Hand-over after the visit to a specialist maker of bagging lines. It's a machine works that sells through dealers, about 1,000 lines a year.

**What they need:** a palletizing robot arm with its own bag gripper, for cement and feed plants. Bags are now stacked by hand. It is a middle-priced product: cost matters, but a stopped line costs the plant more.

**Work**
- Bags up to 50 kg, 700 mm long, up to 360 mm wide and 110 to 150 mm thick. They stay level and can be turned either way.
- 110 kg at the tool flange, gripper included, at 2.4 m from the turning axis.
- The last layer lies on a surface 1 m above the robot's floor, anywhere from 1.1 to 1.9 m out.
- Swing of at least 140° to each side. 400 bags an hour, three shifts.
- If power or air fails, the arm stays up and the bag stays held.

**Fits with**
- Pick-up conveyor: 80 mm rollers at 105 mm pitch, lying across the bag.
- Dealers' floor plate: eight M24 threads on an 800 mm circle, at 37.5° and 52.5° in each quarter. The two at 37.5° and 217.5° have 45 mm locating bores.
- Tool flange to ISO 9409-1-125-6-M10, so dealers can change grippers.
- A separate 400 V drive cabinet, and plant air at 6 bar.

**Limits**
- Foot with its connections within 1.15 × 0.8 m, floor cables not counted.
- 1,100 kg with gripper, for the dealers' forklifts.
- IP67. The plants are dusty and get hosed down.
- Dealers' fitters do the service, with ordinary tools.

**Their shop:** the deburring trough takes pieces up to 300 mm long. Anything longer is brushed by hand, and they are short of hands.

---

**What the bag and the reach demand**

1. **Load cases.** The flange carries 110 × 9.81 = 1,080 N at 2.4 m. I set the swing speed at 145°/s (2.53 rad/s), so a 50 kg bag pulls outward with 50 × 2.4 × 2.53² = 768 N. 400 bags an hour leaves 9 s a cycle.

**Keeping a bag level without a motor for it**

2. **Four driven axes and a levelling linkage.** A gantry would have to straddle the pallets, and its posts break the floor limit. A six-axis arm needs two more drives, which add weight at the wrist just to hold the bag level. Here rods keep the wrist level, and the fourth axis turns the bag about the vertical.

3. **Arms of 945 and 1,025 mm.** The angle between them runs from 25° to 155°. At 155° shoulder and wrist pivot are 1,923 mm apart. With 260 mm from turning axis to shoulder and 220 mm from pivot to flange, reach is 2,403 mm. At 1.9 m out the flange still rises to 1.67 m. The opening tines dip 495 mm below it, so they clear a surface at 1.17 m.

4. **Axis 3 is driven from the shoulder.** Its motor and reducer weigh about 73 kg. At the elbow they would add 73 × 9.81 × 0.945 = 680 N·m to axis 2. Instead a 400 mm crank and a parallel rod move the upper arm. At both ends of the angle range the crank's lever falls to 400 × sin 25° = 169 mm, so the reducer's full 4,400 N·m puts 26 kN in the rod. Its H section of about 1,600 mm² sees 16 MPa.

5. **Levelling levers 300 mm long.** The front ones stand at 40°, which leaves 20° between lever and rod at both ends of axis 3, an effective 103 mm. Rear levers at 152° keep at least 22°.

6. **Ductile iron castings.** Welded arms would need long seams and straightening on every piece. At 1,000 a year patterns pay, and hollow arms can carry the cables. The upper arm's walls are 9 mm, rising to 17 mm at the tip, where windows open it.

**Torque at each axis**

7. **Servo motors with cycloidal reducers.** Casting masses are estimates; gear efficiency is taken as 0.85.
   - Axis 1: ratio 140, 2,975 N·m rated, reducer 4,900. Stretched inertia is about 1,150 kg·m², so 4,900 N·m gives 4.3 rad/s² and a 90° swing in about 1.2 s.
   - Axis 2: ratio 193, 4,100 N·m rated, reducer 4,400. Holding the load, about 135 kg of upper arm, wrist and rods, and the lower arm takes about 2,600 N·m.
   - Axis 3: the same drive. It holds about 1,900 N·m.
   - Axis 4: ratio 57, 290 N·m rated, reducer 412. Bag and claw, about 7 kg·m², turn 90° in 0.4 s with about 275 N·m.

   Motor peaks (7,140, 9,840 and 820 N·m) exceed the reducers' ratings, so the controller limits their current to what the reducers bear. It can't limit the brakes: if power fails in motion, they can put up to 48 × 193 = 9,260 N·m on a shoulder reducer, 48 × 140 = 6,720 on that of axis 1 and 8 × 57 = 456 on that of axis 4. The reducers' maker must confirm these as emergency loads before release, or the brakes must be weaker.

8. **Bearings.** The reducers' own bearings locate both arms at the shoulder. A ball bearing on a pin steadies the lower arm's free leg. Elbow and wrist run on taper rollers set by lock nuts. The rod ends have spherical rollers, which forgive misalignment. They would also let the parallel rod roll about its length, so collars on its thrust washers stand 0.5 mm off it at a radius of 50 mm. The lips of its seals, up to 20 mm from the bearing's middle, then shift by 20 × 0.5 / 50 = 0.2 mm at most.

9. **Stops.** Axes 2 and 3 meet polyurethane dampers 1° past their range. Axis 1 has a mild steel pin that bends before its seat yields, and is then changed. Axis 4 has no hard stop, so only the controller keeps it from tearing the conduit to the claw. How far the conduit's loop lets it turn must be worked out before release, and the range set to suit.

**Cables through a turning base**

10. **Up the middle.** An outside loop would catch on pallets. Harness and air conduit pass through the 120 mm bore of axis 1 and twist over at least 750 mm of their length. Both then run inside the arms. The brake-release and measurement boards sit in a covered recess in the frame. All plant connections meet in a box behind the base.

**Holding a bag that mustn't drop**

11. **Two combs, not suction.** Dusty paper leaks, and a suction gripper drops its bag when air fails. Seven 12 mm tines a side, at 105 mm pitch, pass the 25 mm roller gaps with 6.5 mm each side. Arms and bars swing within 227 mm of the jaw shaft, while the bag lies at least 260 mm below it, so only tines enter the rollers.

12. **One 80 mm cylinder a jaw.** It pulls 2,820 N on an effective 85 mm lever, or 240 N·m. In normal running the worst case on one jaw comes at the end of a swing's ramp, where 4.3 rad/s² adds to the outward pull: 50 × 2.4 × √(6.4² + 4.3²) = 925 N. With the thinnest bag that is 925 N × 0.205 m, plus the whole bag's weight at the tips (72 N·m), plus the pad (14 N·m), plus the comb's own 7 kg or so, pulled outward at 925 / 50 = 18.5 m/s² some 0.18 m below its shaft (23 N·m): 299 N·m. That's more than the air holds, so the bag relies on a sprung lock in the cylinder, which holds 3,450 N × 0.085 m = 293 N·m even without air. That falls short, and a bag that could fall on someone needs a twofold margin: the lock must hold 2 × 299 / 0.085 = 7,040 N, the lever's shaft clamp, good for 380 N·m, must reach 598, and the trunnion blocks and carriage plates, which only friction holds along the rails, must be pinned to them. All this may eat into the 7 kg left at the flange. The valves stay as they are when current fails.

13. **Pads press the bag down.** They have 80 mm of stroke at 2 bar, 160 N each, and reach bags of about 100 to 175 mm.

**Making**
- Base, frame, arms, rods and wrist: sand cast, stress relieved, machined and painted. They have draft, and 3 mm of stock on the main seats. All are too long for the deburring trough. The cutter chamfers their bores and some outer edges; most bolt holes, plain and tapped, and the other cut edges have no chamfers in the model yet and need them, or they must be brushed by hand.
- Shafts and pins of the arm joints: 42CrMo4, turned and ground on the fits. The parallel rod's shafts and thrust washers are also ground where its seals run.
- Claw plates: laser cut. Pad plate, swing arms and tines stay under 300 mm, so the trough deburrs them. Carriage plates, rails and bars are too long for it, as are the jaw shafts (400 mm), the hub plate (344 mm), the recess cover (334 mm) and the box's sheets. They would have to be brushed by hand, and with hands short I buy them ready deburred.
- Connector box: 2 mm sheet, bent and TIG welded.
- Bought: motors, reducers, bearings, seals, cylinders, valves and slot profile.

**Assembly and service**
1. Bolt the axis 1 reducer to the frame, then the base to it, both upside down, because the base bolts go in from below. Turn over and anchor.
2. Fit the lower arm and left reducer. Drive its bolts through the empty right seat.
3. Fit the parallel arm, hub pin, right reducer and motors. The parallel arm's bolts leave 170 mm for the nutrunner.
4. Hang the upper arm, pin the parallel rod, then fit wrist, axis 4 and linkage.
5. Draw in the finished harness and close its glands from the open box and recess. Fit the covers.
6. Build the claw on the bench, bolt it on from below, then fit the pads.

For service, an 8 mm pin finds zero at axes 2 and 3, notched plates at 1 and 4. One button releases each brake.

**Check against the brief**

| Target | Verdict |
|---|---|
| 110 kg with gripper, 50 kg bag | Not shown yet: claw 53 kg by estimate, total 103 kg. The jaws' stronger parts must fit into the 7 kg left, and their weight is still to be worked out |
| 2.4 m reach | Met, 2,403 mm |
| Surface at 1 m, from 1.1 to 1.9 m | Met, 1.17 m at the worst radius |
| 140° each side | Met, 165° |
| Bags level, turned either way | Level met, by linkage. Axis 4 is set to ±300°, but it isn't shown that the conduit follows (point 9) |
| 400 an hour | To be tested; I budget about 6.7 s a cycle |
| Bag sizes | Met, 410 mm between bars for 360 mm of width, 642 mm of tines under 700 mm of length, and pads for 100 to 175 mm of thickness |
| Rollers, flange | Met, 12 mm tines in 25 mm gaps; six M10 threads on a 125 mm circle |
| Floor plate | Met. The sleeves are ground to 45.08 mm where they are pressed into the base, which wouldn't slip into a 45 mm bore. The 12 mm that stand out below the base are therefore ground to 44.7 mm, which leaves 0.3 mm for errors in the 800 mm between the bores and shifts the flange by 0.15 × 2,400 / 400 = 0.9 mm at most |
| Cabinet and air supply | Met, 400 V motors and 6 bar cylinders |
| Power or air failure | Arm met at rest by calculation, 48 × 193 = 9,260 N·m at each shoulder brake against loads of about 2,600 and 1,900; for a failure in motion the reducers' emergency loads must be confirmed (point 7). Jaws missed if air fails: each lock holds 293 N·m against a load of 299; both to be tested |
| Foot 1.15 × 0.8 m | Met, about 1,005 × 720 mm |
| 1,100 kg | Met by estimate, 970 kg |
| IP67 | To be tested, box and recess included. At the parallel rod, acetal rings would leave a 0.15 mm gap over grease, so lip seals 60 × 90 × 10 touch ground faces there. Between each thrust washer and its shaft, an O-ring of 2.5 mm is squeezed into 27 − 25 = 2 mm. The lip seals of elbow and linkage still run on turned faces of 70 and 45 mm, whose fine grooves wear the lips and can let water past, so these must be ground too. The motors and the claw's valve terminal are bought to IP67 |
| Three shifts | To be tested; bearing lives still to be worked out |
| Service with ordinary tools | To be tested with a dealer's fitter |
| Middle price | Not costed |

The jaws' stronger lock and clamp, the pins in the rails and the grinding under the seals of elbow and linkage aren't in the model below yet, and they hold up its release. Still to be worked out are a lock for 7,040 N, in the cylinder or on the jaw itself, a clamp for 598 N·m, where the pins find enough metal in the hollow rails, what all this weighs, how far the conduit lets axis 4 turn, and whether the reducers bear their brakes.

design.py (build123d, millimetres) builds the pieces and their assembly, and ends with product, the parts list, where each made piece names the folder of its shop programs. Its other words: bodies: what moves as one, the first standing still; joins: how the copies of a body hold; joints: a tree, each at 0 in the pose drawn; stops: copies that meet at the end of a range; loops: pins that close a linkage; couples: gears, screws, belts and cables; order: each copy with the way it comes from, and how far; show: about six seconds of the product at work; stands: false if it is held, hung or bolted down; mounted: what a wall, door or bench holds; carries: the load of its use; yearly: how many are made in a year; spec: the ratings, loads, sizes and flows of such a product; drives: what moves each axis; tools: tool points with their payload; harnesses: wires and cables with their ends, holds and runs, cut to length. Part 1 of 5:

FILE: design.py
import math
from collections import namedtuple
from functools import cache

from build123d import *


# ---------------------------------------------------------------- axes and pose
SHOULDER_X, SHOULDER_Z = 260, 742.5
LOWER_L, UPPER_L, CRANK_L = 945, 1025, 400
TOOL_X, TOOL_DROP = 220, 251.5
LINK_R, LINK_REAR, LINK_FRONT = 300, 152, 40  # levers of the levelling linkage, and their angles
AXIS_2, AXIS_3, AXIS_4 = -7.5, 23.5, -2.5  # from upright, down from level, about the vertical
LEFT, RIGHT = 1, -1
SIDES = (LEFT, RIGHT)
STANDING = (Align.CENTER, Align.CENTER, Align.MIN)
UP, DOWN, BACK = (0, 0, 1), (0, 0, -1), (-1, 0, 0)

# ---------------------------------------------------------------- shop sizes
DRAFT, STOCK, LEAD_IN = 2, 3, 1
BREAK = 0.5  # chamfer on the cut edges that a hand meets
TIGHT, SEATED, PLAY = 0.08, 0.02, 0.06  # on the ground shaft of a press fit, and 0.2% at most; on a ground journal (m5); off the shaft of a pilot
HOUSED = 0.04  # off the seat of an outer bearing ring (P7)
PLUG_PITCH = 1.5  # oil plugs, DIN 908 M16x1.5
PLASTIC_TIGHT = 0.09  # on a pressed-in ring of acetal
PITCH = {3: 0.5, 4: 0.7, 5: 0.8, 6: 1, 8: 1.25, 10: 1.5, 12: 1.75, 16: 2, 20: 2.5, 24: 3}
CLEAR = {3: 3.4, 4: 4.5, 5: 5.5, 6: 6.6, 8: 9, 10: 11, 12: 13.5, 16: 17.5}
SUNK_HEAD = {5: 11.2, 6: 13.44, 10: 22.4}  # ISO 10642

# ---------------------------------------------------------------- base and axis 1
BASE_R, BASE_RIM, BASE_DECK, BASE_TOP, BASE_WALL = 352, 18, 185, 235, 17
BASE_REAR, BASE_REAR_Y = -385, 227
FOOT_X, FOOT_Y, FOOT_TOP = 382, 360, 48
ANCHOR_R, ANCHOR_ANGLES = 400, (37.5, 52.5)  # eight holes for M24 floor bolts; four are fitted
ANCHOR_SEAT = FOOT_TOP - 2
ANCHOR_DEPTH = 40  # in the steel plate of the floor; under a guide sleeve 28 of it are thread
SLEEVE_D, SLEEVE_DEPTH, SLEEVE_OUT, SLEEVE_OUT_D = 45, 18, 12, 44.7  # two guide sleeves locate the base in that plate; they are pressed into the base and slip into the plate
PAD_ANGLES, PAD_TOP, PAD_HOLE_R = range(20, 156, 15), 196, 320  # seats of the movable stop
TURRET_RIM, TURRET_SEAT, TURRET_TOP = 297, 325, 432
GEAR_1_D, GEAR_1_OUT_D, GEAR_1_CASE_R, GEAR_1_OUT_R = 436, 340, 204, 145
MOTOR_1_R, MOTOR_1_ANGLE, MOTOR_1_Z = 185, 124, 440
STOP_X, STOP_Z, STOP_LUG_TOP = 280, 345, 262
STOP_SHANK, STOP_DEPTH = 44, 52
BAY_FLOOR, BAY_FACE = 160, 268  # the recess of the boards in the left cheek
BAY_SCREWS = [(87, 417), (363, 417), (398, 566), (87, 577), (225, 415), (260, 559.5)]
BASE_BOLT_Z, BASE_ROOF, FRAME_BRACKET_Z, BRACKET_X = 204, 201, 446, (104, 134)
OIL_SEAL_DEPTH = 33
SADDLE_PITCH = 40
# Cable tie mounts: screw, its direction, and the side on which the bridge lies
FRAME_MOUNTS = [((205, -100, 430), UP, (1, 0, 0)), ((76, 255, 460), BACK, UP), ((-235.6, 136, 386), (-1, 0, -0.017), (0.017, 0, -1)), ((186, -18, 430), UP, (0, 1, 0)),
                ((150, 66, 430), UP, (0, 1, 0))]
BASE_MOUNTS = [((x, y, BASE_DECK - BASE_WALL), DOWN, (0, s, 0)) for x, y, s in ((-280, 27, LEFT), (-250, -7, RIGHT))]

# ---------------------------------------------------------------- axes 2 and 3
HUB_Y, CHEEK_Y, CHEEK_SEAT = 125, 220, 34  # gearbox output face; outer face of a cheek; depth of the gearbox flange
HUB_R, HUB_RECESS, HUB_GRIP = 137, 5, 18
GEAR_D, GEAR_BODY_D, GEAR_OUT_D, GEAR_CASE_R, GEAR_OUT_R = 336, 284, 254, 154, 112
FLANGE_T, FLANGE_H, FLANGE_PILOT = 16, 128, 268
MOTOR_W, MOTOR_L, MOTOR_PILOT, MOTOR_BOLT_R, MOTOR_FOOT = 176, 230, 130, 100, 18
ARM_WALL = 10
# z, rear, front, right, left
LOWER_ROWS = [(60, -94, 132, -88, 118), (130, -70, 141, -88, 112), (210, -49, 143, -89, 101), (300, -38, 143, -91, 96),
              (410, -33, 141, -95, 96), (520, -33, 133, -100, 100), (630, -39, 121, -113, 113), (740, -53, 103, -126, 126),
              (850, -65, 84, -129, 129), (945, -66, 66, -129, 129)]
LOWER_CLAMPS = [478, 522]  # heights of the screws on the cable pad
# End stops: a block on each cheek carries two dampers, which two lugs on the arm's hub meet just past the working range
RANGES, OVERRUN = {LEFT: (-40, 85), RIGHT: (-20, 120)}, 1  # axis 2 is on the left, axis 3 on the right
DAMPER_L, DAMPER_W, DAMPER_T, DAMPER_R, DAMPER_Y = 60, 36, 45, 180, 112  # it takes the 500 J of a loaded arm at full speed in 15 mm, or 4.8 degrees
DAMPER_ANGLES = {LEFT: (192, 244), RIGHT: (234, 286)}  # of their faces, up from forward
# A pin of 8 passes through the cheek into the arm when the axis stands at zero
ZERO_PIN, ZERO_2, ZERO_3 = 8, (47, 194), (-215, 0)
CRANK_CLOCK = 1  # of the parallel arm's bolt circle

# ---------------------------------------------------------------- parallel rod, elbow, linkage
ROD_Y, FORK_GAP, FORK_W = -27, 62, 122
# Past the tightest fold a flat on each prong of the parallel arm meets a buffer on the lower arm; the two take 440 J in 21 mm, or 3.4 degrees
FOLD, FOLD_R, FOLD_FLAT = 65 + OVERRUN, 354, 60
FOLD_L, FOLD_W, FOLD_Y = 50, 30, [ROD_Y + s * 48 for s in SIDES]
LUG_IN, LUG_OUT, PRONG_IN, PRONG_OUT, ELBOW_SEAT = 55, 92, 98, 134, 110
V_RING_BACK = PRONG_OUT + 8  # fitted width of a V-ring of section L
# x, bottom, top, half width
UPPER_ROWS = [(-255, 20, 72, 58), (-195, 22, 126, 66), (-120, 28, 174, 71), (-30, 34, 195, 72), (100, 36, 196, 72), (250, 30, 183, 72),
              (400, 18, 162, 71), (560, 1, 135, 69), (720, -16, 106, 67), (870, -32, 78, 65), (1010, -47, 52, 63)]
UPPER_SLOTS = [(100, 106, 206, -2), (628, 60, 138, -7), (881, 22, 132, -7)]  # x, z, length, slope
UPPER_WALLS = (9, 9, 9, 9, 9, 9, 10, 12, 17, 17)  # from the second row on; thicker where the windows open the tip
UPPER_CLAMPS, UPPER_CLAMP_GRIP = [(249, 101, 56), (726, 46, 45)], 12  # x, z, and the y of the seat inside
UPPER_BOSSES = [(322, 108), (319, 68), (795, 57), (792, 17), (-27, 96), (-79, 96)]
PLATE_Y, PLATE_HUB = -207, (152, 246)
LOWER_ROD_Y, UPPER_ROD_Y, EYE_W, EYE_R, EYE_GAP = -244, -162, 36, 48, 2
PIN_D, PIN_DEPTH = 30, 32  # shank of the four linkage pins

# ---------------------------------------------------------------- wrist and axis 4
TIP_IN, TIP_OUT, WRIST_IN, WRIST_SEAT, WRIST_OUT = 44, 68, 72, 82, 126
WRIST_DECK, WRIST_RIM = -122, -162
WRIST_ROOM = 15  # depth of the oil room; the motor's bolt holes end blind in the 25 above it
GEAR_4_D, GEAR_4_PILOT, GEAR_4_OUT_D, GEAR_4_CASE_R, GEAR_4_OUT_R, GEAR_4_FACE = 192, 150, 128, 87.5, 51, -212
MOTOR_4_W, MOTOR_4_L, MOTOR_4_PILOT, MOTOR_4_BOLT_R, MOTOR_4_FOOT = 120, 184, 80, 68, 12
WRIST_MOUNTS = [((102, 42, -98), (0.6, 0, 0.8), (0, -1, 0)), ((102, -42, -98), (0.6, 0, 0.8), (0, 1, 0)), ((196, -83, 80), (0, 1, 0), (-0.8, 0, -0.6))]


def polar(r, angle, x=0, y=0):
    return (x + r * math.cos(math.radians(angle)), y + r * math.sin(math.radians(angle)))


def ring(r, count, x=0, y=0, start=None):
    """A bolt circle; its holes straddle the centre lines unless a start is given."""
    return [polar(r, (180 / count if start is None else start) + 360 * k / count, x, y) for k in range(count)]


REAR_PIN, FRONT_PIN = polar(LINK_R, LINK_REAR), polar(LINK_R, LINK_FRONT)
FRAME_PIN = polar(LINK_R, LINK_REAR, SHOULDER_X, SHOULDER_Z)
PIN_FACE = EYE_W / 2 + EYE_GAP
MOTOR_1 = polar(MOTOR_1_R, MOTOR_1_ANGLE)
ANCHORS = [polar(ANCHOR_R, q + a) for q in (0, 90, 180, 270) for a in ANCHOR_ANGLES]
SLEEVES = [ANCHORS[0], ANCHORS[4]]


# ================================================================ outlines and features
def corners(points, r=0):
    """The corner arcs (x, y, radius; hollow ones negative) of an anticlockwise polygon of (x, y) or (x, y, radius)."""
    arcs = []
    for a, b, c in zip([points[-1], *points], points, [*points[1:], points[0]]):
        u, v = (Vector(*a[:2]) - Vector(*b[:2])).normalized(), (Vector(*c[:2]) - Vector(*b[:2])).normalized()
        radius = b[2] if len(b) > 2 else r
        centre = Vector(*b[:2]) + (u + v) * radius / abs(u.cross(v).Z)
        arcs.append((centre.X, centre.Y, math.copysign(radius, v.cross(u).Z)))
    return arcs


def oblong(x0, y0, x1, y1, r):
    return corners([(x0, y0), (x1, y0), (x1, y1), (x0, y1)], r)


def outline(arcs, inset=0):
    """The face inside a taut line that runs anticlockwise round arcs (x, y, radius)."""
    arcs = [(Vector(x, y), r - inset) for x, y, r in arcs]
    if len(arcs) == 1:
        return Face(Wire.make_circle(arcs[0][1], Plane(arcs[0][0])))
    normals = [math.atan2((b - a).Y, (b - a).X) - math.acos((r - s) / (b - a).length) for (a, r), (b, s) in zip(arcs, arcs[1:] + arcs[:1])]
    on = lambda arc, t: arc[0] + Vector(math.cos(t), math.sin(t)) * arc[1]
    edges = []
    for k, arc in enumerate(arcs):
        start, end = normals[k - 1], normals[k]
        sweep = (end - start) % math.tau if arc[1] > 0 else -((start - end) % math.tau)
        edges += [Edge.make_three_point_arc(on(arc, start), on(arc, start + sweep / 2), on(arc, end)),
                  Edge.make_line(on(arc, end), on(arcs[(k + 1) % len(arcs)], end))]
    return Face(Wire(edges))


def pad(arcs, z0, z1, edge=0, draft=DRAFT, plane=Plane.XY):
    """An outline at z0, drawn with draft to z1, where its edge is rounded."""
    way = plane.z_dir * math.copysign(1, z1 - z0)
    with BuildPart() as part:
        extrude(plane.offset(z0) * outline(arcs), abs(z1 - z0), dir=way)
    solid = part.solid()
    if draft:
        flanks = [f for f in solid.faces() if abs(f.normal_at().dot(way)) < 0.5]
        solid = solid.draft(flanks, Plane(plane.offset(z0).origin, z_dir=way), draft)
    return solid.fillet(edge, solid.faces().sort_by(Axis((0, 0, 0), way))[-1].edges()) if edge else solid


def cheek(arcs, y0, y1, edge=0, draft=DRAFT):
    """A pad whose outline is drawn in the side view (x, z)."""
    return pad(arcs, -y0, -y1, edge, draft, Plane.XZ)


def twin(arcs, y0, y1, edge=0, mid=None, draft=DRAFT):
    """A side-view outline, drafted both ways from its parting."""
    mid = (y0 + y1) / 2 if mid is None else mid
    return cheek(arcs, mid, y0, edge, draft) + cheek(arcs, mid, y1, edge, draft)


def turned(profile):
    """The solid of a profile (radius, z) about Z."""
    with BuildPart() as part:
        with BuildSketch(Plane.XZ):
            with BuildLine():
                Polyline(*profile, close=True)
            make_face()
        revolve(axis=Axis.Z)
    return part.part


def eased(profile):
    """A profile whose corners (radius, z, chamfer) are chamfered."""
    points = []
    for a, b, c in zip([profile[-1], *profile], profile, [*profile[1:], profile[0]]):
        toward = lambda p: tuple(round(v + (w - v) * b[2] / math.dist(p[:2], b[:2]), 4) for v, w in zip(b[:2], p[:2]))
        points += [toward(a), toward(c)] if len(b) > 2 else [b]
    return points


def facing(at, out):
    return Plane(at, z_dir=out).location


def across(side):
    return (0, side, 0)


class Seat(namedtuple("Seat", "name at out face steps back boss sunk", defaults=((), None, None, None))):
    """A machined round face of diameter `face`, its bores (diameter, depth), and a spot face (diameter, depth) behind the wall.
    Its rim is broken where it tops a boss of diameter `boss`, or lies `sunk` below the skin."""

    def tool(self):
        over, r, level = STOCK + 2, self.face / 2, 0
        if self.boss:
            profile = [(0, over), (r, over), (r, -2 * BREAK), (self.boss / 2 + BREAK, -2 * BREAK), (self.boss / 2 - BREAK, 0)]
        elif self.sunk:
            profile = [(0, over), (r + BREAK + over - self.sunk, over), (r, self.sunk - BREAK), (r, 0)]
        else:
            profile = [(0, over), (r, over), (r, 0)]
        for d, depth in self.steps:
            profile += [(d / 2, -level, LEAD_IN), (d / 2, -depth)]
            level = depth
        if self.back:
            d, depth = self.back
            profile[-1:] = [(profile[-1][0], -depth), (d / 2, -depth), (d / 2, -level)]
        return [facing(self.at, self.out) * turned(eased([*profile, (0, -level)]))]


class Holes(namedtuple("Holes", "name points out d depth tap spot fine sink", defaults=(False, None, None, None))):
    """Drilled or tapped holes; `spot` (diameter, height) is cleared above their mouths; `fine` is a pitch that isn't coarse; `sink` is the diameter of a countersink."""

    @property
    def pitch(self):
        return self.fine or PITCH[self.d]

    @property
    def drill(self):
        return {8: 6.8, 12: 10.2}.get(self.d, self.d - self.pitch) if self.tap else self.d

    @property
    def drilled(self):
        return self.depth + (3 * self.pitch if self.tap else 0)

    def tool(self):
        mouth, over = self.spot or (self.sink or self.d, 1)
        lip = [(mouth / 2, 0), (self.d / 2, (self.d - mouth) / 2 if self.sink else 0)] if mouth > self.d else []
        profile = [(0, over), (mouth / 2, over), *lip, (self.d / 2, -self.depth)]
        if self.tap:
            profile += [(self.drill / 2, -self.depth), (self.drill / 2, -self.drilled)]
        hole = turned([*profile, (0, -self.drilled - 0.18 * self.drill)])
        return [facing(p, self.out) * hole for p in self.points]

    def threads(self):
        return [{"male": False, "d": self.d, "pitch": self.pitch, "from": p, "to": Vector(p) - Vector(self.out) * self.depth} for p in self.points]


class Flat(namedtuple("Flat", "name out low high")):
    """A box of stock that a face mill takes off."""

    def tool(self):
        return [Solid.make_box(*(b - a for a, b in zip(self.low, self.high)), Plane(self.low))]


def machine(cuts):
    for cut in cuts:
        add(cut.tool(), mode=Mode.SUBTRACT, clean=False)


def at_y(points, y):
    return [(x, y, z) for x, z in points]


def at_z(points, z):
    return [(x, y, z) for x, y in points]


def both_sides(shape):
    return [shape, shape.mirror(Plane.XZ)]


def four_corners(shape):
    return both_sides(shape) + both_sides(shape.mirror(Plane.YZ))


def mount_holes(mounts):
    return [Holes("tie mount", [at], out, 6, 12, True) for at, out, _ in mounts]


def radial(angle, r, aside, x=0, y=0):
    """The point r along a ray, and `aside` off it anticlockwise."""
    return polar(aside, angle + 90, *polar(r, angle, x, y))


# ================================================================ castings
FOOT_NICHE = corners([(299, 189), (430, 241), (430, 400), (223, 400), (188, 300)], 14)
FRONT_NICHE = corners([(-58, 85), (58, 85), (112, 230), (-112, 230)], 16)
SYNC_PAD = (-337, 172, 212)
DECK_PADS = [(-362, s * 95, BASE_DECK + 8) for s in SIDES]
SYNC_R, SYNC_T, SYNC_W, SYNC_FOOT, SYNC_SCREWS = 234, 2, 16, 42, (6, 18)  # the plates whose notches mark the zero of axes 1 and 4
GAUGE_SEAT = (*polar(STOP_X, 95), PAD_TOP + 2)  # takes the gauge pin that the stop pin touches when axis 1 is calibrated
BOX_SCREWS = [(BASE_REAR, s * 208, z) for s in SIDES for z in (60, 145)]
EARTH_SCREW = (BASE_REAR, -208, 85)
OIL_WAYS = ring(118, 3, start=0)
BASE_DRAIN = ((202, 0, 212), (1, 0, 0))
BASE_CUTS = [
    *[Seat("floor pad", (*p, 0), DOWN, 102, [(SLEEVE_D, SLEEVE_DEPTH)] if p in SLEEVES else ()) for p in ANCHORS + ring(ANCHOR_R - 3, 4)],
    *[Seat("rim notch", (*polar(BASE_R, a), BASE_RIM + 4.5), DOWN, 14) for a in (-90, 0, 90)],  # they mark the base's axes
    Holes("gearbox bolts", at_z(ring(GEAR_1_OUT_R, 12), BASE_BOLT_Z), DOWN, CLEAR[16], 34, spot=(32, 8)),
    Seat("gearbox pilot", (0, 0, BASE_TOP), UP, 400, [(GEAR_1_OUT_D, HUB_RECESS), (180, 40)], boss=389.5),
    *mount_holes(BASE_MOUNTS),
    Holes("sync plate", [(run - SYNC_R - SYNC_FOOT, 0, STOP_LUG_TOP) for run in SYNC_SCREWS], UP, 4, 10, True),
    Holes("gauge seat", [GAUGE_SEAT], UP, 16, 15, True, (28, 6), PLUG_PITCH),
    Holes("deck pads", [SYNC_PAD, *DECK_PADS], UP, 8, 14, True, sink=8 + 2 * BREAK),
    Holes("oil ways", at_z(OIL_WAYS, BASE_TOP - HUB_RECESS - 2), UP, 10, 16, spot=(21.5, 3)),
    Holes("oil drain", [BASE_DRAIN[0]], BASE_DRAIN[1], 16, 15, True, fine=PLUG_PITCH),
    Holes("drain way", [(185, 0, BASE_DRAIN[0][2])], BASE_DRAIN[1], 8, 68),
    *[Seat("washer face", (*p, ANCHOR_SEAT), UP, 48, sunk=FOOT_TOP - ANCHOR_SEAT) for p in ANCHORS],
    Holes("anchors", at_z(ANCHORS, ANCHOR_SEAT), UP, 30, FOOT_TOP, sink=30 + 2 * BREAK),
    Holes("movable stop", [(*polar(PAD_HOLE_R, s * a), PAD_TOP) for s in SIDES for a in PAD_ANGLES], UP, 12, 14, True, sink=12 + 2 * BREAK),
    Holes("jacking holes", [(u * x, v * 318, FOOT_TOP) for u in SIDES for v in SIDES for x in (305, 348)], UP, 16, FOOT_TOP + 4, sink=16 + 2 * BREAK),
    Holes("box and earth screws", [*BOX_SCREWS, EARTH_SCREW], BACK, 6, 14, True)]


@cache
def base_body():
    buttress = Solid.make_loft([Pos(0, 0, z) * outline(corners(p, 7)).outer_wire() for z, p in (
        (FOOT_TOP - 8, [(262, 146), (FOOT_X - 1, 195), (FOOT_X - 1, 240), (230, FOOT_Y - 1), (181, FOOT_Y - 1), (146, 262)]),
        (BASE_DECK - 5, [(262, 151), (316, 173), (316, 215), (210, 314), (170, 314), (151, 262)]))], ruled=True)
    with BuildPart() as body:
        add(pad([(0, 0, BASE_R)], BASE_RIM, BASE_DECK, 9))
        add(pad([(0, 0, 200)], BASE_DECK, BASE_TOP + STOCK, draft=6))
        fillet(body.edges(Select.NEW).filter_by(GeomType.CIRCLE) or body.edges().filter_by(lambda e: abs(e.length - math.tau * 200) < 1), 22)
        add(pad(oblong(BASE_REAR - 12, -BASE_REAR_Y, -235, BASE_REAR_Y, 10), BASE_RIM, BASE_DECK, 4, 1))
        split(bisect_by=Plane.YZ.offset(BASE_REAR))
        foot = corners([(262, 143), (FOOT_X, 193), (FOOT_X, FOOT_Y, 26), (179, FOOT_Y), (143, 262)], 10)
        add(four_corners(pad(foot, BASE_RIM, FOOT_TOP, 5)))
        add(four_corners(buttress))
        add(four_corners(pad([(*p, 44) for p in ANCHORS[:2]], BASE_RIM, -STOCK, 7, draft=12)))  # what is left of the round breaks the edge of the sole
        stop_pad = pad(corners([(246, -17), (338, -23), (338, 23), (246, 17)], 7), BASE_DECK - 12, PAD_TOP, 2, 8)
        add([Rot(0, 0, s * a) * stop_pad - pad(FRONT_NICHE, 200, 400, draft=0, plane=Plane.YZ) for s in SIDES for a in PAD_ANGLES])
        add(pad(oblong(-335, -38, -240, 38, 14), BASE_DECK - 1, STOP_LUG_TOP, 6, 4))  # the fixed stop of axis 1
        add(Pos(*SYNC_PAD[:2]) * pad(oblong(-32, -30, 32, 30, 9), BASE_DECK - 1, SYNC_PAD[2], 4, 6))  # calibration pad
        add([Pos(x, y) * pad(oblong(-14, -22, 14, 22, 6), BASE_DECK - 1, z, 2, 8) for x, y, z in DECK_PADS])
        add(pad([(*GAUGE_SEAT[:2], 24)], BASE_DECK - 1, GAUGE_SEAT[2] + STOCK, 2, 8))
        add(four_corners(pad(FOOT_NICHE, FOOT_TOP, BASE_TOP, draft=-DRAFT)), mode=Mode.SUBTRACT)
        add(pad([(0, BASE_DRAIN[0][2], 19)], 185, BASE_DRAIN[0][0], draft=0, plane=Plane.YZ))
        add(pad([(0, BASE_DRAIN[0][2], 17)], BASE_DRAIN[0][0], 240, draft=0, plane=Plane.YZ), mode=Mode.SUBTRACT)
        add(pad(FRONT_NICHE, 232, 400, draft=0, plane=Plane.YZ), mode=Mode.SUBTRACT)
    return body.part


@cache
def base_room():
    with BuildPart() as room:
        add(pad([(0, 0, BASE_R - BASE_WALL + 1)], -10, BASE_DECK - BASE_WALL, 12))
        add(pad([(0, 0, 178)], BASE_DECK - 30, BASE_ROOF, 8, 6))
        add(pad(oblong(BASE_REAR - 60, -193, -200, 193, 20), -10, BASE_DECK - BASE_WALL, 8, 1))
        add(four_corners(pad(corners([(294, 171), (430, 225), (430, 400), (205, 400), (170, 295)], 20), -20, BASE_DECK, draft=-DRAFT)), mode=Mode.SUBTRACT)
        add(pad([(y, z, r + BASE_WALL) for y, z, r in FRONT_NICHE], 232 - BASE_WALL, 400, draft=0, plane=Plane.YZ), mode=Mode.SUBTRACT)
        rib = cheek(corners([(345, 25), (345, 190), (182, 190), (182, 150)], 4), -8, 8, draft=0)
        add([Rot(0, 0, s * a) * rib for s in SIDES for a in (45, 75, 105, 135)], mode=Mode.SUBTRACT)
    return room.part


def make_base():
    with BuildPart() as base:
        add(base_body())
        add(base_room(), mode=Mode.SUBTRACT)
        machine(BASE_CUTS)
    return base.part


SHOULDER = (SHOULDER_X, SHOULDER_Z)
LIFT_EYE = (433, 855)
RIGHT_CHEEK = [(47, 407, 13), (355, 419, 25), (*LIFT_EYE, 40), (*FRAME_PIN, 62), (-615, 500, -650)]
BAY = [(96, 426, 20), (354, 426, 20), (390, 562, 20), (345, 572, 16), (*SHOULDER, -174), (175, 572, 16), (96, 568, 20)]
BAY_ROOM = [(112, 441, 17), (342, 441, 17), (371, 538, 17), (*SHOULDER, -192), (112, 548, 17)]
CABLE_SLOT = [(192, 486, 35), (296, 486, 35)]
BAY_PORT, BAY_BACK, PORT_PAD = (260, 482), 142, 136  # the harness enters the recess here
GLAND_D, GLAND_SEAT = 50, BAY_FLOOR - 2  # its gland seals on a machined face
OIL_1 = polar(112, MOTOR_1_ANGLE + 75, *MOTOR_1)
OIL_LEVEL, RIM_SEAT = (-52, 272, 398), (-10, 250, 320)
EAR_IN, EAR_OUT, RIGHT_CHEEK_OUT = 138, 163, -197
DAMPER_SEATS = [(*at_y([radial(angle, DAMPER_R, turn * DAMPER_T, *SHOULDER)], s * DAMPER_Y), *at_y([polar(1, angle - 90 * turn)], 0))
                for s in SIDES for angle, turn in zip(DAMPER_ANGLES[s], SIDES)]
FRAME_CUTS = [
    Seat("axis 1 gearbox seat", (0, 0, TURRET_RIM), DOWN, 480, [(GEAR_1_D, TURRET_SEAT - TURRET_RIM)]),
    Holes("axis 1 gearbox bolts", at_z(ring(GEAR_1_CASE_R, 16), TURRET_SEAT), DOWN, 12, 20, True),
    Seat("stop pin seat", (STOP_X, 0, STOP_Z), DOWN, 64, [(STOP_SHANK, STOP_DEPTH + 2)]),
    Seat("oil seal seat", (0, 0, TURRET_TOP), UP, 176, [(160, OIL_SEAL_DEPTH), (150, 40)]),
    Seat("motor pilot", (*MOTOR_1, MOTOR_1_Z), UP, 262, [(MOTOR_PILOT, 22)]),
    Holes("motor bolts", at_z(ring(MOTOR_BOLT_R, 4, *MOTOR_1, MOTOR_1_ANGLE + 45), MOTOR_1_Z), UP, 12, 22, True),
    Holes("oil filler", [(*OIL_1, MOTOR_1_Z)], UP, 16, 24, True, fine=PLUG_PITCH),
    Holes("cable bracket", [(x, 0, FRAME_BRACKET_Z) for x in BRACKET_X], UP, 8, 16, True),
    Holes("oil level and gauge seat", [OIL_LEVEL, RIM_SEAT], across(LEFT), 16, 15, True, (28, 6), PLUG_PITCH),
    Holes("oil level way", at_y([OIL_LEVEL[::2]], OIL_LEVEL[1] - 17), across(LEFT), 8, 64),
    Holes("sync mark", [(-237, 0, TURRET_RIM + 7)], BACK, 4, 3),
    Holes("zero pin", [(SHOULDER_X + ZERO_2[0], EAR_OUT + 1, SHOULDER_Z + ZERO_2[1])], across(LEFT), ZERO_PIN, 30),
    Holes("zero pin", [(SHOULDER_X + ZERO_3[0], RIGHT_CHEEK_OUT, SHOULDER_Z + ZERO_3[1])], across(RIGHT), ZERO_PIN, 26),
    *[Holes("damper", [at], out, 8, 14, True) for at, out in DAMPER_SEATS],
    *[cut for s in SIDES for cut in (
        Seat("gearbox seat", (SHOULDER_X, s * CHEEK_Y, SHOULDER_Z), across(s), 346, [(GEAR_D, CHEEK_SEAT), (GEAR_BODY_D + 1, 90)]),
        Holes("gearbox bolts", at_y(ring(GEAR_CASE_R, 16, *SHOULDER), s * (CHEEK_Y - CHEEK_SEAT)), across(s), 12, 24, True))],
    Seat("linkage pin seat", (FRAME_PIN[0], LOWER_ROD_Y + PIN_FACE, FRAME_PIN[1]), across(RIGHT), 90, [(PIN_D, PIN_DEPTH + 2)]),
    Flat("cover face", across(LEFT), (70, BAY_FACE, 400), (416, BAY_FACE + 5, 594)),
    Seat("gland face", *at_y([BAY_PORT], GLAND_SEAT), across(LEFT), 74),
    Holes("cover screws", at_y(BAY_SCREWS, BAY_FACE), across(LEFT), 6, 14, True),
    *mount_holes(FRAME_MOUNTS)]


def stop_block(side):
    first, last = DAMPER_ANGLES[side]
    inner, outer = DAMPER_R - DAMPER_L / 2 - 1, DAMPER_R + DAMPER_L / 2 + 4
    points = [(first, inner, DAMPER_T), (first, outer, DAMPER_T), (last, outer, -DAMPER_T), (last, inner, -DAMPER_T)]
    return cheek(corners([radial(*p, *SHOULDER) for p in points], 2), side * 178, side * (DAMPER_Y - DAMPER_W / 2), draft=0)


def stop_lugs(side, inner):
    """The two lugs of a hub; they are drawn from its inner side with one degree of draft."""
    lugs, lost = [], abs(side * DAMPER_Y - inner) * math.tan(math.radians(1))
    for angle, limit, turn in zip(DAMPER_ANGLES[side], RANGES[side], (-1, 1)):
        tip = DAMPER_R + DAMPER_L / 2 + lost
        points = [radial(angle + limit + turn * OVERRUN, r, turn * aside) for r, aside in ((128, -lost), (tip, -lost), (tip - 2, 24), (108, 70))]
        lugs.append(cheek(corners(points[::turn], 4), inner, side * (DAMPER_Y + DAMPER_W / 2 - 1), draft=1))
    return lugs


@cache
def frame_body():
    with BuildPart() as body:
        add(pad([(0, 0, 237)], TURRET_RIM - STOCK, 358, 9, 1))
        add([pad([(0, s * 211, 7.5)], 359, 356, draft=10) for s in SIDES], mode=Mode.SUBTRACT)  # recesses in the rim
        add(pad([(0, 0, 194)], 350, 408, 9))
        add(pad([(0, 0, 88)], 400, TURRET_TOP + STOCK))
        motor_pad = corners([(-94, -96), (96, -96), (96, 96), (30, 140), (-94, 96)], 30)
        add(Pos(*MOTOR_1) * Rot(0, 0, MOTOR_1_ANGLE) * pad(motor_pad, MOTOR_1_Z + STOCK, 352, 8, 1))
        add(twin(corners([(50, 395), (373, 395), (380, 430), (50, 430)], 14), -170, 170, 0, 0, 0))  # floor
        add(pad(oblong(91, -18, 149, 18, 8), 425, FRAME_BRACKET_Z, 2))
        add(twin(corners([(190, STOP_Z - STOCK), (352, STOP_Z - STOCK), (385, 420), (190, 420)], 16), -62, 62, 9))  # nose of the stop pin
        add(twin(oblong(250, 415, 322, 468, 10), -48, 48, 6))
        add(twin(RIGHT_CHEEK, RIGHT_CHEEK_OUT, -162, 7))
        add(cheek([(48, 410, 12), (353, 421, 24), (385, 580, 14), (*SHOULDER, -170), (120, 910, 20), (*FRAME_PIN, 60), (-615, 500, -652)], -175, -134, 7))
        add(twin([(*SHOULDER, 189)], -CHEEK_Y - 2, -146, 9, -180))
        add(cheek([(*FRAME_PIN, 42)], -190, LOWER_ROD_Y + PIN_FACE - STOCK, draft=5))
        add(twin([(62, 409, 18), (356, 417, 26), (*SHOULDER, 189)], BAY_BACK, CHEEK_Y + 2, 8, 180))
        add(cheek(oblong(142, 420, 350, 530, 10), BAY_BACK + 1, PORT_PAD, 3, 6))  # pad round the port
        add(twin([(395, 660, 30), (*LIFT_EYE, 40), (300, 925, 22), (215, 925, 22), (240, 742, 60)], EAR_IN, EAR_OUT, 6))  # lifting ear
        on_hub = Pos(SHOULDER_X, 0, SHOULDER_Z)
        add(on_hub * twin(corners([(8, 175), (82, 165), (72, 222), (18, 222)], 9), EAR_IN - 1, EAR_OUT + 1, 4))  # lug of the zero pin
        add(on_hub * twin([(*polar(199.5, 112), 8), (0, 0, 206), (*polar(199.5, 158), 8), (*polar(150, 135), 8)], EAR_IN + 1, EAR_OUT - 1, 4))  # rear rib
        add(both_sides(on_hub * twin(corners([(150, -97), (184, -97), (200, -28), (165, -28)], 6), 148, 174, 3)))  # locating pads
        add([stop_block(s) for s in SIDES])
        add(cheek(oblong(OIL_LEVEL[0] - 24, 366, OIL_LEVEL[0] + 24, 430, 8), 200, OIL_LEVEL[1] + STOCK, 3))
        add(cheek([(*RIM_SEAT[::2], 22)], 226, RIM_SEAT[1] + STOCK, 3))
        add(cheek([(x, z, r + 1.3) for x, z, r in BAY], 178, BAY_FACE + STOCK, draft=1.1))
    return body.part


@cache
def frame_room():
    """The oil room of axis 1, the recess of the boards, and the windows."""
    with BuildPart() as room:
        add(pad([(0, 0, 182)], TURRET_RIM - 10, 394, 8))
        add(pad([(*MOTOR_1, 70), (*OIL_1, 12)], 364, MOTOR_1_Z - 20, 4))
        add(cheek(BAY_ROOM, BAY_FACE + 10, BAY_FLOOR, 6, 1))
        add(cheek([(*BAY_PORT, GLAND_D / 2 + 1)], 120, BAY_FLOOR + 10, draft=0))
        add(cheek(CABLE_SLOT, -215, -120))
        add(cheek([(74, 574, 16), (150, 560, 16), (*SHOULDER, -176), (92, 880, 20), (*FRAME_PIN, 38), (-615, 500, -674)], -120, -174, 6))
        add(stop_block(RIGHT), mode=Mode.SUBTRACT)
        add(cheek([(*polar(r, LINK_REAR, *SHOULDER), 8) for r in (165, LINK_R + 42)], -176, -138, 3), mode=Mode.SUBTRACT)  # rib from the hub to the linkage pin
        add(pad(oblong(201, -40, 243, 40, 14), 440, 376, 6))
        add(pad(oblong(263, -33, 309, 33, 14), 475, 408, 6))
        add([cheek([(*LIFT_EYE, 21)], s * 215, s * 125, draft=1) for s in SIDES])
    return room.part


def make_frame():
    with BuildPart() as frame:
        add(frame_body())
        add(frame_room(), mode=Mode.SUBTRACT)
        machine(FRAME_CUTS)
    return frame.part


FLANGE_PLUGS = at_z([(0, 112), (0, -112)], 76)
MOTOR_FLANGE_CUTS = [
    Seat("gearbox face", (0, 0, 0), DOWN, GEAR_D + 8, [(FLANGE_PILOT, 6)]),
    Seat("motor pilot", (0, 0, FLANGE_H), UP, 250, [(MOTOR_PILOT, 24)]),
    Holes("motor bolts", at_z(ring(MOTOR_BOLT_R, 4), FLANGE_H), UP, 12, 22, True),
    Holes("gearbox bolts", at_z(ring(GEAR_CASE_R, 16), FLANGE_T - 6), UP, CLEAR[12], 14, spot=(20, 9)),
    Holes("oil plugs", FLANGE_PLUGS, UP, 16, 24, True, (28, 4), PLUG_PITCH)]


@cache
def motor_flange_body():
    with BuildPart() as body:
        add(pad([(0, 0, GEAR_D / 2 + 1)], -STOCK, FLANGE_T, 2))
        add(pad([(0, 0, 138)], FLANGE_T - 1, 72, 7))
        fillet(body.edges(Select.NEW), 4)
        add(pad(oblong(-90, -90, 90, 90, 16), 70, FLANGE_H + STOCK))
        fillet(body.edges(Select.NEW), 3)
        add([pad([(x, y, 17)], 66, z + 2) for x, y, z in FLANGE_PLUGS])
    return body.part


@cache
def motor_flange_room():
    with BuildPart() as room:
        add(pad([(0, 0, 127)], -10, 60, 6))
        add(pad([(0, 0, 76)], 50, FLANGE_H - 22, 6))
        fillet(room.edges(Select.NEW), 6)
    return room.part


def make_motor_flange():
    with BuildPart() as flange:
        add(motor_flange_body())
        add(motor_flange_room(), mode=Mode.SUBTRACT)
        machine(MOTOR_FLANGE_CUTS)
    return flange.part


def lower_loft(wall=0):
    """Flat flanks, bevelled corners, and a ridge at the parting in front and behind."""
    wires = []
    for z, rear, front, right, left in LOWER_ROWS[:-1] if wall else LOWER_ROWS:
        rear, front, right, left = rear + wall, front - wall, right + wall, left - wall
        flat = 48 + 0.9 * max(-right - 95, 0)
        section = [(front, 0, 60), (front - 3, flat, 20), (front - 17, left, 9), (rear + 14, left, 9), (rear + 3, flat, 20),
                   (rear, 0, 60), (rear + 3, -flat, 20), (rear + 14, right, 9), (front - 17, right, 9), (front - 3, -flat, 20)]
        wires.append(Pos(0, 0, z) * outline(corners(section)).outer_wire())
    return Solid.make_loft(wires)


LOWER_WINDOW = corners([(6, 435), (92, 435), (88, 560, 300), (72, 662), (-2, 662)], 28)
HUB_GAP, HUB_BOLT_Y = (-48, 85), 87  # between the two legs at the shoulder; spot faces of the gearbox bolts
HUB_PIN_FACE, HUB_SPIGOT, HUB_SPIGOT_L, HUB_SCREW_Y = -91, 44, 26, -103
ZERO_LUG_Y = 132
CABLE_PAD_X, SADDLE_X = -56, -14
FOLD_OUT = at_y([polar(1, 270 - FOLD)], 0)[0]
FOLD_SEAT, *FOLD_LUG = [radial(180 - FOLD, FOLD_R + r, -FOLD_FLAT - DAMPER_T) for r in (0, 31, -29)]
FOLD_SEATS = [at_y([FOLD_SEAT], y)[0] for y in FOLD_Y]
LOWER_EARTH, UPPER_EARTH = (18, 62, 600), (805, 0, 0)  # a boss inside each arm, masked from the paint, takes its earth lead
STRETCH = 156.5  # the tail of the upper arm meets its buffer when the arms include this angle, 1.5 degrees past the widest
BUFFER_T, STRETCH_R = 18, 206
STRETCH_OUT = at_y([polar(1, STRETCH)], 0)[0]
STRETCH_BUFFER, *STRETCH_PAD = at_y([radial(STRETCH + 90, STRETCH_R + r, BUFFER_T - 2, 0, LOWER_L) for r in (0, -33, 35)], 0)
LOWER_ARM_CUTS = [
    Seat("gearbox pilot", (0, HUB_Y + HUB_RECESS, 0), across(LEFT), 2 * HUB_R + 8, [(GEAR_OUT_D, HUB_RECESS)]),
    # The spot faces are sunk through the right leg, which leaves a straight way for each bolt and its driver
    Holes("gearbox bolts", at_y(ring(GEAR_OUT_R, 24), HUB_BOLT_Y), across(RIGHT), CLEAR[12], HUB_Y - HUB_BOLT_Y + 1, spot=(20, HUB_BOLT_Y - HUB_PIN_FACE)),
    Seat("hub pin seat", (0, HUB_PIN_FACE, 0), across(RIGHT), 130, [(HUB_SPIGOT, HUB_SPIGOT_L + 2)]),
    Holes("hub pin screw", [(0, HUB_PIN_FACE + HUB_SPIGOT_L + 2, 0)], across(RIGHT), 12, 23, True),
    Holes("zero pin", at_y([ZERO_2], ZERO_LUG_Y), across(LEFT), ZERO_PIN, 16),
    *[Seat("elbow bearing seat", (0, s * PRONG_OUT, LOWER_L), across(s), 140, [(110 - HOUSED, PRONG_OUT - ELBOW_SEAT), (90, 40)]) for s in SIDES],
    Holes("cable clamp", [(CABLE_PAD_X, s * SADDLE_PITCH / 2, z) for s in SIDES for z in LOWER_CLAMPS], BACK, CLEAR[6], 46),
    Holes("hub pad", [(s * 12, HUB_Y, 0) for s in SIDES], across(LEFT), CLEAR[6], 52),
    Holes("earth", [LOWER_EARTH], across(LEFT), 6, 15, True),
    Holes("fold buffers", FOLD_SEATS, FOLD_OUT, 8, 12, True),
    Holes("buffer", [STRETCH_BUFFER], STRETCH_OUT, 8, 12, True)]


@cache
def lower_arm_body():
    with BuildPart() as body:
        add(lower_loft())
        add(cheek([(0, 0, HUB_R + 4)], 0, HUB_Y + HUB_RECESS + STOCK, draft=1.5))
        add(cheek([(0, 0, 80), (108, 75, 20), (-74, 75, 20)], 0, -86, 8))
        add(cheek([(0, 0, 60)], -80, HUB_PIN_FACE - STOCK))
        add(twin([(0, LOWER_L, 73)], -PRONG_OUT - STOCK, PRONG_OUT + STOCK, 5, draft=1.5))
        add(pad(corners([(-50, 465), (0, 452), (50, 465), (50, 535), (0, 548), (-50, 535)], 14), -20, CABLE_PAD_X, 4, 6, Plane.YZ))
        add(pad(oblong(ROD_Y - 25, 300, ROD_Y + 25, 380, 14), -20, -62, 5, 6, Plane.YZ))
        add(cheek(corners([(-14, 318), (-14, 416), *FOLD_LUG], 3), FOLD_Y[0] + FOLD_W / 2 + 1, FOLD_Y[1] - FOLD_W / 2 - 1, draft=0))  # seat of the fold buffers
        add(twin(corners([(-42, 700), (-34, 792), *[p[::2] for p in STRETCH_PAD]], 5), -46, 46, 3))
        add(stop_lugs(LEFT, HUB_GAP[1]))
        add(cheek(corners([(20, 166), (104, 150), (108, 190), (70, 224), (20, 224)], 14), 95, ZERO_LUG_Y, 4, 10))
    return body.part


def lower_scoop(wall=0):
    """The hollow under the fork, into which the upper arm folds."""
    slope = Plane((122, 0, 630), x_dir=(0, 1, 0), z_dir=(-0.43, 0, 1))
    section = corners([(-96, -90), (96, -90), (96, -16, 20), (45, -2, 60), (-45, -2, 60), (-96, -16, 20)], 10)
    return pad([(u, v, r + wall) for u, v, r in section], -30, 186 if wall else 230, draft=0, plane=slope)


@cache
def lower_arm_room():
    with BuildPart() as room:
        add(lower_loft(ARM_WALL))
        add(lower_scoop(ARM_WALL), mode=Mode.SUBTRACT)
        add(lower_scoop())
        add(pad(oblong(-200, -200, 200, 200, 5), 0, 150, draft=0), mode=Mode.SUBTRACT)
        add(pad(oblong(-44, 452, 44, 548, 10), -60, SADDLE_X, 3, 0, Plane.YZ), mode=Mode.SUBTRACT)  # seat of the cable clamp
        add(pad(oblong(HUB_GAP[0], -190, HUB_GAP[1], 105, 36), -215, 215, draft=0, plane=Plane.YZ))
        add(cheek([(0, 0, 126)], 20, HUB_GAP[1], draft=0))
        add([cheek([(0, 0, r)], HUB_GAP[0] - 2, y, 2, 8) for r, y in ((56, -35), (45, -28))], mode=Mode.SUBTRACT)  # boss of the hub pin
        add(cheek(oblong(-46, -30, 46, 30, 12), HUB_GAP[1] + 1, HUB_GAP[1] - 10, 2, 30), mode=Mode.SUBTRACT)  # pad in the hub
        add(pad(oblong(-36, HUB_GAP[0] + 3, 116, HUB_GAP[1] - 12, 24), 60, 170, draft=0))
        add(pad(oblong(-PRONG_IN, 795, PRONG_IN, 1070, 30), -130, 150, draft=0, plane=Plane.YZ))
        add(cheek(LOWER_WINDOW, -150, 150, draft=0))
        add(cheek([(-28, LOWER_EARTH[2], 16), (*LOWER_EARTH[::2], 10)], LOWER_EARTH[1] - 12, LOWER_EARTH[1], 2), mode=Mode.SUBTRACT)
    return room.part


def make_lower_arm():
    with BuildPart() as arm:
        add(lower_arm_body())
        add(lower_arm_room(), mode=Mode.SUBTRACT)
        machine(LOWER_ARM_CUTS)
    return arm.part


def fork_cuts(x, sunk=None):
    """The two eyes that carry a shaft of the parallel rod."""
    wall = (FORK_W - FORK_GAP) / 2
    return [Seat("rod shaft seat", (x, ROD_Y + s * FORK_W / 2, 0), across(s), 96, [(d, wall + 5)], (spot, wall), sunk=sunk) for s, d, spot in ((LEFT, 46, 72), (RIGHT, 62, 84))]


def fork_gap(arcs, x):
    """The core between those eyes; it leaves a boss of stock on each."""
    with BuildPart() as gap:
        add(cheek(arcs, ROD_Y - FORK_GAP / 2 - 2, ROD_Y + FORK_GAP / 2 + 2, draft=0))
        add([cheek([(x, 0, r)], ROD_Y + s * (FORK_GAP / 2 + 3), ROD_Y + s * (FORK_GAP / 2 - 2), draft=10) for s, r in ((LEFT, 34), (RIGHT, 40))], mode=Mode.SUBTRACT)
    return gap.part


CRANK_FACE, CRANK_OUT = -94, -128
PARALLEL_ARM_CUTS = [
    Seat("gearbox pilot", (0, -HUB_Y - HUB_RECESS, 0), across(RIGHT), 2 * HUB_R + 8, [(GEAR_OUT_D, HUB_RECESS)]),
    Seat("hub bearing seat", (0, CRANK_FACE, 0), across(LEFT), 2 * HUB_R + 8, [(110 - HOUSED, 22), (96, 33)]),
    Holes("gearbox bolts", at_y(ring(GEAR_OUT_R, 24, start=7.5 + CRANK_CLOCK), HUB_GRIP - HUB_Y), across(LEFT), CLEAR[12], 19, spot=(20, 14)),
    Holes("zero pin", at_y([ZERO_3], CRANK_OUT), across(RIGHT), ZERO_PIN, 16),
    *fork_cuts(-CRANK_L)]


@cache
def parallel_arm_body():
    with BuildPart() as body:
        add(twin([(0, 0, HUB_R + 1)], -HUB_Y - HUB_RECESS - STOCK, CRANK_FACE + STOCK, 2, -96))
        add(cheek([(-290, 0, 59), (0, 0, 92)], -96, CRANK_OUT, 8))
        add(stop_lugs(RIGHT, -96))
        add(cheek(oblong(126, -28, 142, 28, 4), -96, CRANK_OUT + 1))  # clamping pad
        add(cheek([(-CRANK_L, 0, 52), (-282, -44, 18), (-282, 44, 18)], -96, ROD_Y + FORK_W / 2 + 2, 6, 1.5))
        add(cheek(oblong(-FOLD_R - FOLD_L / 2 - 4, 40, -FOLD_R + FOLD_L / 2 + 4, FOLD_FLAT, 3), FOLD_Y[1] - FOLD_W / 2 - 1, FOLD_Y[0] + FOLD_W / 2 - 1, draft=0))  # flats for the buffers
        add(pad(corners([(-270, -100), (-150, -100), (-270, 20)], 4), -54, 4, 3, 0))  # gusset
        add(cheek([(-CRANK_L - 10, 0, 77)], -130, ROD_Y - FORK_W / 2 - 2, draft=20), mode=Mode.SUBTRACT)
    return body.part


@cache
def parallel_arm_room():
    return fork_gap([(-CRANK_L, 0, 66), (-240, 62, 20), (-300, 110, 20), (-480, 80, 20), (-480, -70, 20)], -CRANK_L)


def make_parallel_arm():
    with BuildPart() as arm:
        add(parallel_arm_body())
        add(parallel_arm_room(), mode=Mode.SUBTRACT)
        machine(PARALLEL_ARM_CUTS)
    return arm.part


def upper_loft(inside=False):
    """Flat flanks under a hipped roof."""
    wires = []
    for (x, bottom, top, half), wall in zip(UPPER_ROWS[1:], UPPER_WALLS) if inside else [(row, 0) for row in UPPER_ROWS]:
        hip = min(0.2 * (top - bottom), 28) - wall / 3
        bottom, top, half = bottom + wall, top - wall, half - wall
        section = [(0, bottom, 60), (half - 22, bottom + 2, 12), (half, bottom + hip / 2, 9), (half, top - hip, 12), (half - 34, top - 2, 16),
                   (0, top, 60), (34 - half, top - 2, 16), (-half, top - hip, 12), (-half, bottom + hip / 2, 9), (22 - half, bottom + 2, 12)]
        wires.append(Plane.YZ.offset(x) * outline(corners(section)).outer_wire())
    return Solid.make_loft(wires)


def slot(x, z, length, slope, r=26):
    return [(*polar(s * (length / 2 - r), slope, x, z), r) for s in SIDES]


BOSS_Y = 80
UPPER_BUFFER = (-300, ROD_Y, 104)
UPPER_ARM_CUTS = [
    *[Seat("elbow shaft seat", (0, s * LUG_OUT, 0), across(s), 118, [(60, LUG_OUT - LUG_IN + 5)], (92, LUG_OUT - LUG_IN), boss=111.2) for s in SIDES],
    *[Seat("wrist shaft seat", (UPPER_L, s * TIP_OUT, 0), across(s), 116, [(50, TIP_OUT - TIP_IN + 5)], (70, TIP_OUT - TIP_IN), boss=107.3) for s in SIDES],
    *fork_cuts(-CRANK_L, sunk=2),
    Holes("equipment bosses", at_y(UPPER_BOSSES, BOSS_Y), across(LEFT), 10, 26, True, sink=10 + 2 * BREAK),
    *[Holes("clamp screws", [(x, s * (y + UPPER_CLAMP_GRIP), z + v * SADDLE_PITCH / 2) for v in SIDES], across(s), CLEAR[6], 14, spot=(14, 12))
      for s in SIDES for x, z, y in UPPER_CLAMPS],
    Holes("earth", [UPPER_EARTH], UP, 6, 13, True),
    Holes("buffer", [UPPER_BUFFER], UP, 8, 14, True)]


@cache
def upper_arm_body():
    with BuildPart() as body:
        add(upper_loft())
        add(twin([(0, 0, 72), (128, -62, -60), (222, 42, 13), (-140, 56, 14), (-140, 17, 14), (-114, -45, -46)], -LUG_OUT + 2, LUG_OUT - 2, 5, draft=1.5))
        add(twin([(0, 0, 58)], -LUG_OUT - STOCK, LUG_OUT + STOCK, draft=1.5))
        add(twin(oblong(-335, 2, -110, 68, 12), -84, 64, 6, 0))
        add(twin([(-CRANK_L, 0, 64), (-322, -32, -18), (-290, 14, 14), (-290, 57, 14)], ROD_Y - FORK_W / 2 - 2, ROD_Y + FORK_W / 2 + 2, 6, 0, 1.5))
        add(pad(corners([(-326, ROD_Y - 30), (-274, ROD_Y - 30), (-272, ROD_Y + 32), (-328, ROD_Y + 32)], 8), 60, UPPER_BUFFER[2], 3))
        add(twin([(UPPER_L, 0, 56)], -TIP_OUT - STOCK, TIP_OUT + STOCK, 3))
        add([cheek([(x, z, 20)], 58, BOSS_Y, 2, 10) for x, z in UPPER_BOSSES])
        add(both_sides(cheek(oblong(62, 140, 120, 166, 6), 60, 75, 1.5)))  # calibration pads
        add([cheek(slot(-205, 35, 100, 0, 18), y0, y1, 5, 8) for y0, y1 in ((-92, -70), (72, 50))], mode=Mode.SUBTRACT)
    return body.part


@cache
def upper_arm_room():
    with BuildPart() as room:
        add(upper_loft(inside=True))
        for x, z, y in UPPER_CLAMPS:  # seats of the cable clamps
            add(cheek([(x, z + v * SADDLE_PITCH / 2, 15) for v in SIDES], 75, y, 2), mode=Mode.SUBTRACT)
        add(pad([(*UPPER_EARTH[:2], 13)], -18, UPPER_EARTH[2], 2, 8), mode=Mode.SUBTRACT)
        add(twin(corners([(-125, -110), (150, -110), (150, 75), (-125, 75)], 20), -LUG_IN + 2, LUG_IN - 2, 8, draft=1))
        add(twin(oblong(UPPER_L - 62, -95, UPPER_L + 95, 95, 20), -TIP_IN + 2, TIP_IN - 2, 12, draft=1))
        add([cheek(slot(*s), -110, 110, draft=0) for s in UPPER_SLOTS])
        add(pad(oblong(745, -38, 865, 38, 26), 50, 150, draft=0))
        add(pad(oblong(-225, -36, -135, 36, 22), 80, 215, draft=0))
    return room.part


@cache
def upper_arm_fork():
    return fork_gap([(-CRANK_L, 0, 66), (-440, 80, 20), (-490, 0, 20), (-440, -90, 20), (-265, -50, 20)], -CRANK_L)


def make_upper_arm():
    with BuildPart() as arm:
        add(upper_arm_body())
        add([upper_arm_room(), upper_arm_fork()], mode=Mode.SUBTRACT)
        machine(UPPER_ARM_CUTS)
    return arm.part


def rod_body(length, eye_r, eye_w, shank, flute, thick, web):
    """A rod along X: two eyes and a shank of H section."""
    with BuildPart() as body:
        add(twin(shank, -thick / 2, thick / 2, 4, draft=4))
        add(both_sides(cheek(flute, thick / 2 + 1, web / 2, 3, 14)), mode=Mode.SUBTRACT)
        add([twin([(x, 0, eye_r + 1)], -eye_w / 2 - STOCK, eye_w / 2 + STOCK, 5, draft=3) for x in (0, length)])
    return body.part


def straight_shank(length, eye_r, half, run):
    return [(0, 0, eye_r), (run, -half - 150, -150), (length - run, -half - 150, -150), (length, 0, eye_r), (length - run, half + 150, -150), (run, half + 150, -150)]

def rod_cuts(length, eye_r, eye_w, bore, shoulder, open_sides, seal_seat=()):
    """Each bearing is pressed in from its open side, onto a shoulder"""
    return [seat for x, s in zip((0, length), open_sides) for seat in (
        Seat("bearing seat", (x, s * eye_w / 2, 0), across(s), 2 * eye_r + 8, [(bore - HOUSED, eye_w / 2 + RACE)]),
        Seat("seal seat", (x, -s * eye_w / 2, 0), across(-s), 2 * eye_r + 8, [*seal_seat, (shoulder, eye_w / 2 - RACE + 1)]))]


SPHERICAL_ROD, SPHERICAL_EYE = (50, 90, 23), (35, 72, 23)  # 22210, 22207
RACE, EYE_SHOULDER, EYE_SEAL_W, ROD_SEAL_W = SPHERICAL_EYE[2] / 2, 65, 6, 10
PARALLEL_ROD_CUTS = rod_cuts(LOWER_L, 58, FORK_GAP - 8, 90, 82, (LEFT, LEFT), [(90 - HOUSED, ROD_SEAL_W + 0.5)])
UPPER_ROD_CUTS = rod_cuts(UPPER_L, EYE_R, EYE_W, 72, EYE_SHOULDER, (LEFT, RIGHT))
LOWER_ROD_CUTS = rod_cuts(LOWER_L, EYE_R, EYE_W, 72, EYE_SHOULDER, (RIGHT, RIGHT))
ROD_BOW = 64  # the lower rod bows back round the motor flange


@cache
def parallel_rod_body():
    return rod_body(LOWER_L, 58, FORK_GAP - 8, straight_shank(LOWER_L, 57, 29, 125), [(92, 0, 18), (LOWER_L - 92, 0, 18)], 46, 16)


@cache
def upper_rod_body():
    return rod_body(UPPER_L, EYE_R, EYE_W, straight_shank(UPPER_L, EYE_R - 1, 25, 120), [(76, 0, 16), (UPPER_L - 76, 0, 16)], 32, 10)


@cache
def lower_rod_body():
    far = lambda arcs: [(LOWER_L - x, z, r) for x, z, r in reversed(arcs)]
    shank = [(215, ROD_BOW + 26 - 300, 300), (0, 0, EYE_R - 1), (84, -32, -40), (225, ROD_BOW - 26 - 250, -250)]
    flute = [(215, ROD_BOW + 14 - 288, 288), (76, 33, 12), (225, ROD_BOW - 14 - 262, -262)]
    return rod_body(LOWER_L, EYE_R, EYE_W, shank + far(shank), flute + far(flute), 32, 12)


def make_parallel_rod():
    with BuildPart() as rod:
        add(parallel_rod_body())
        machine(PARALLEL_ROD_CUTS)
    return rod.part


def make_upper_rod():
    with BuildPart() as rod:
        add(upper_rod_body())
        machine(UPPER_ROD_CUTS)
    return rod.part


def make_lower_rod():
    with BuildPart() as rod:
        add(lower_rod_body())
        machine(LOWER_ROD_CUTS)
    return rod.part


LINK_GREASE = (*at_y([polar(63, -25)], -193), *at_y([polar(1, -25)], 0))
LINK_PLATE_CUTS = [
    Holes("grease plug", LINK_GREASE[:1], LINK_GREASE[1], 10, 29, True, fine=1),
    Seat("outer bearing seat", (0, -PLATE_HUB[1], 0), across(RIGHT), 134, [(100, 10), (80 - HOUSED, 44), (72, 64)]),
    Seat("rear pin seat", (REAR_PIN[0], LOWER_ROD_Y + PIN_FACE, REAR_PIN[1]), across(RIGHT), 84, [(PIN_D, 40)]),
    Seat("inner bearing seat", (0, -PLATE_HUB[0], 0), across(LEFT), 134, [(90, 11), (80 - HOUSED, 32), (72, 33.5)]),
    Seat("front pin seat", (FRONT_PIN[0], UPPER_ROD_Y - PIN_FACE, FRONT_PIN[1]), across(LEFT), 84, [(PIN_D, 44)])]
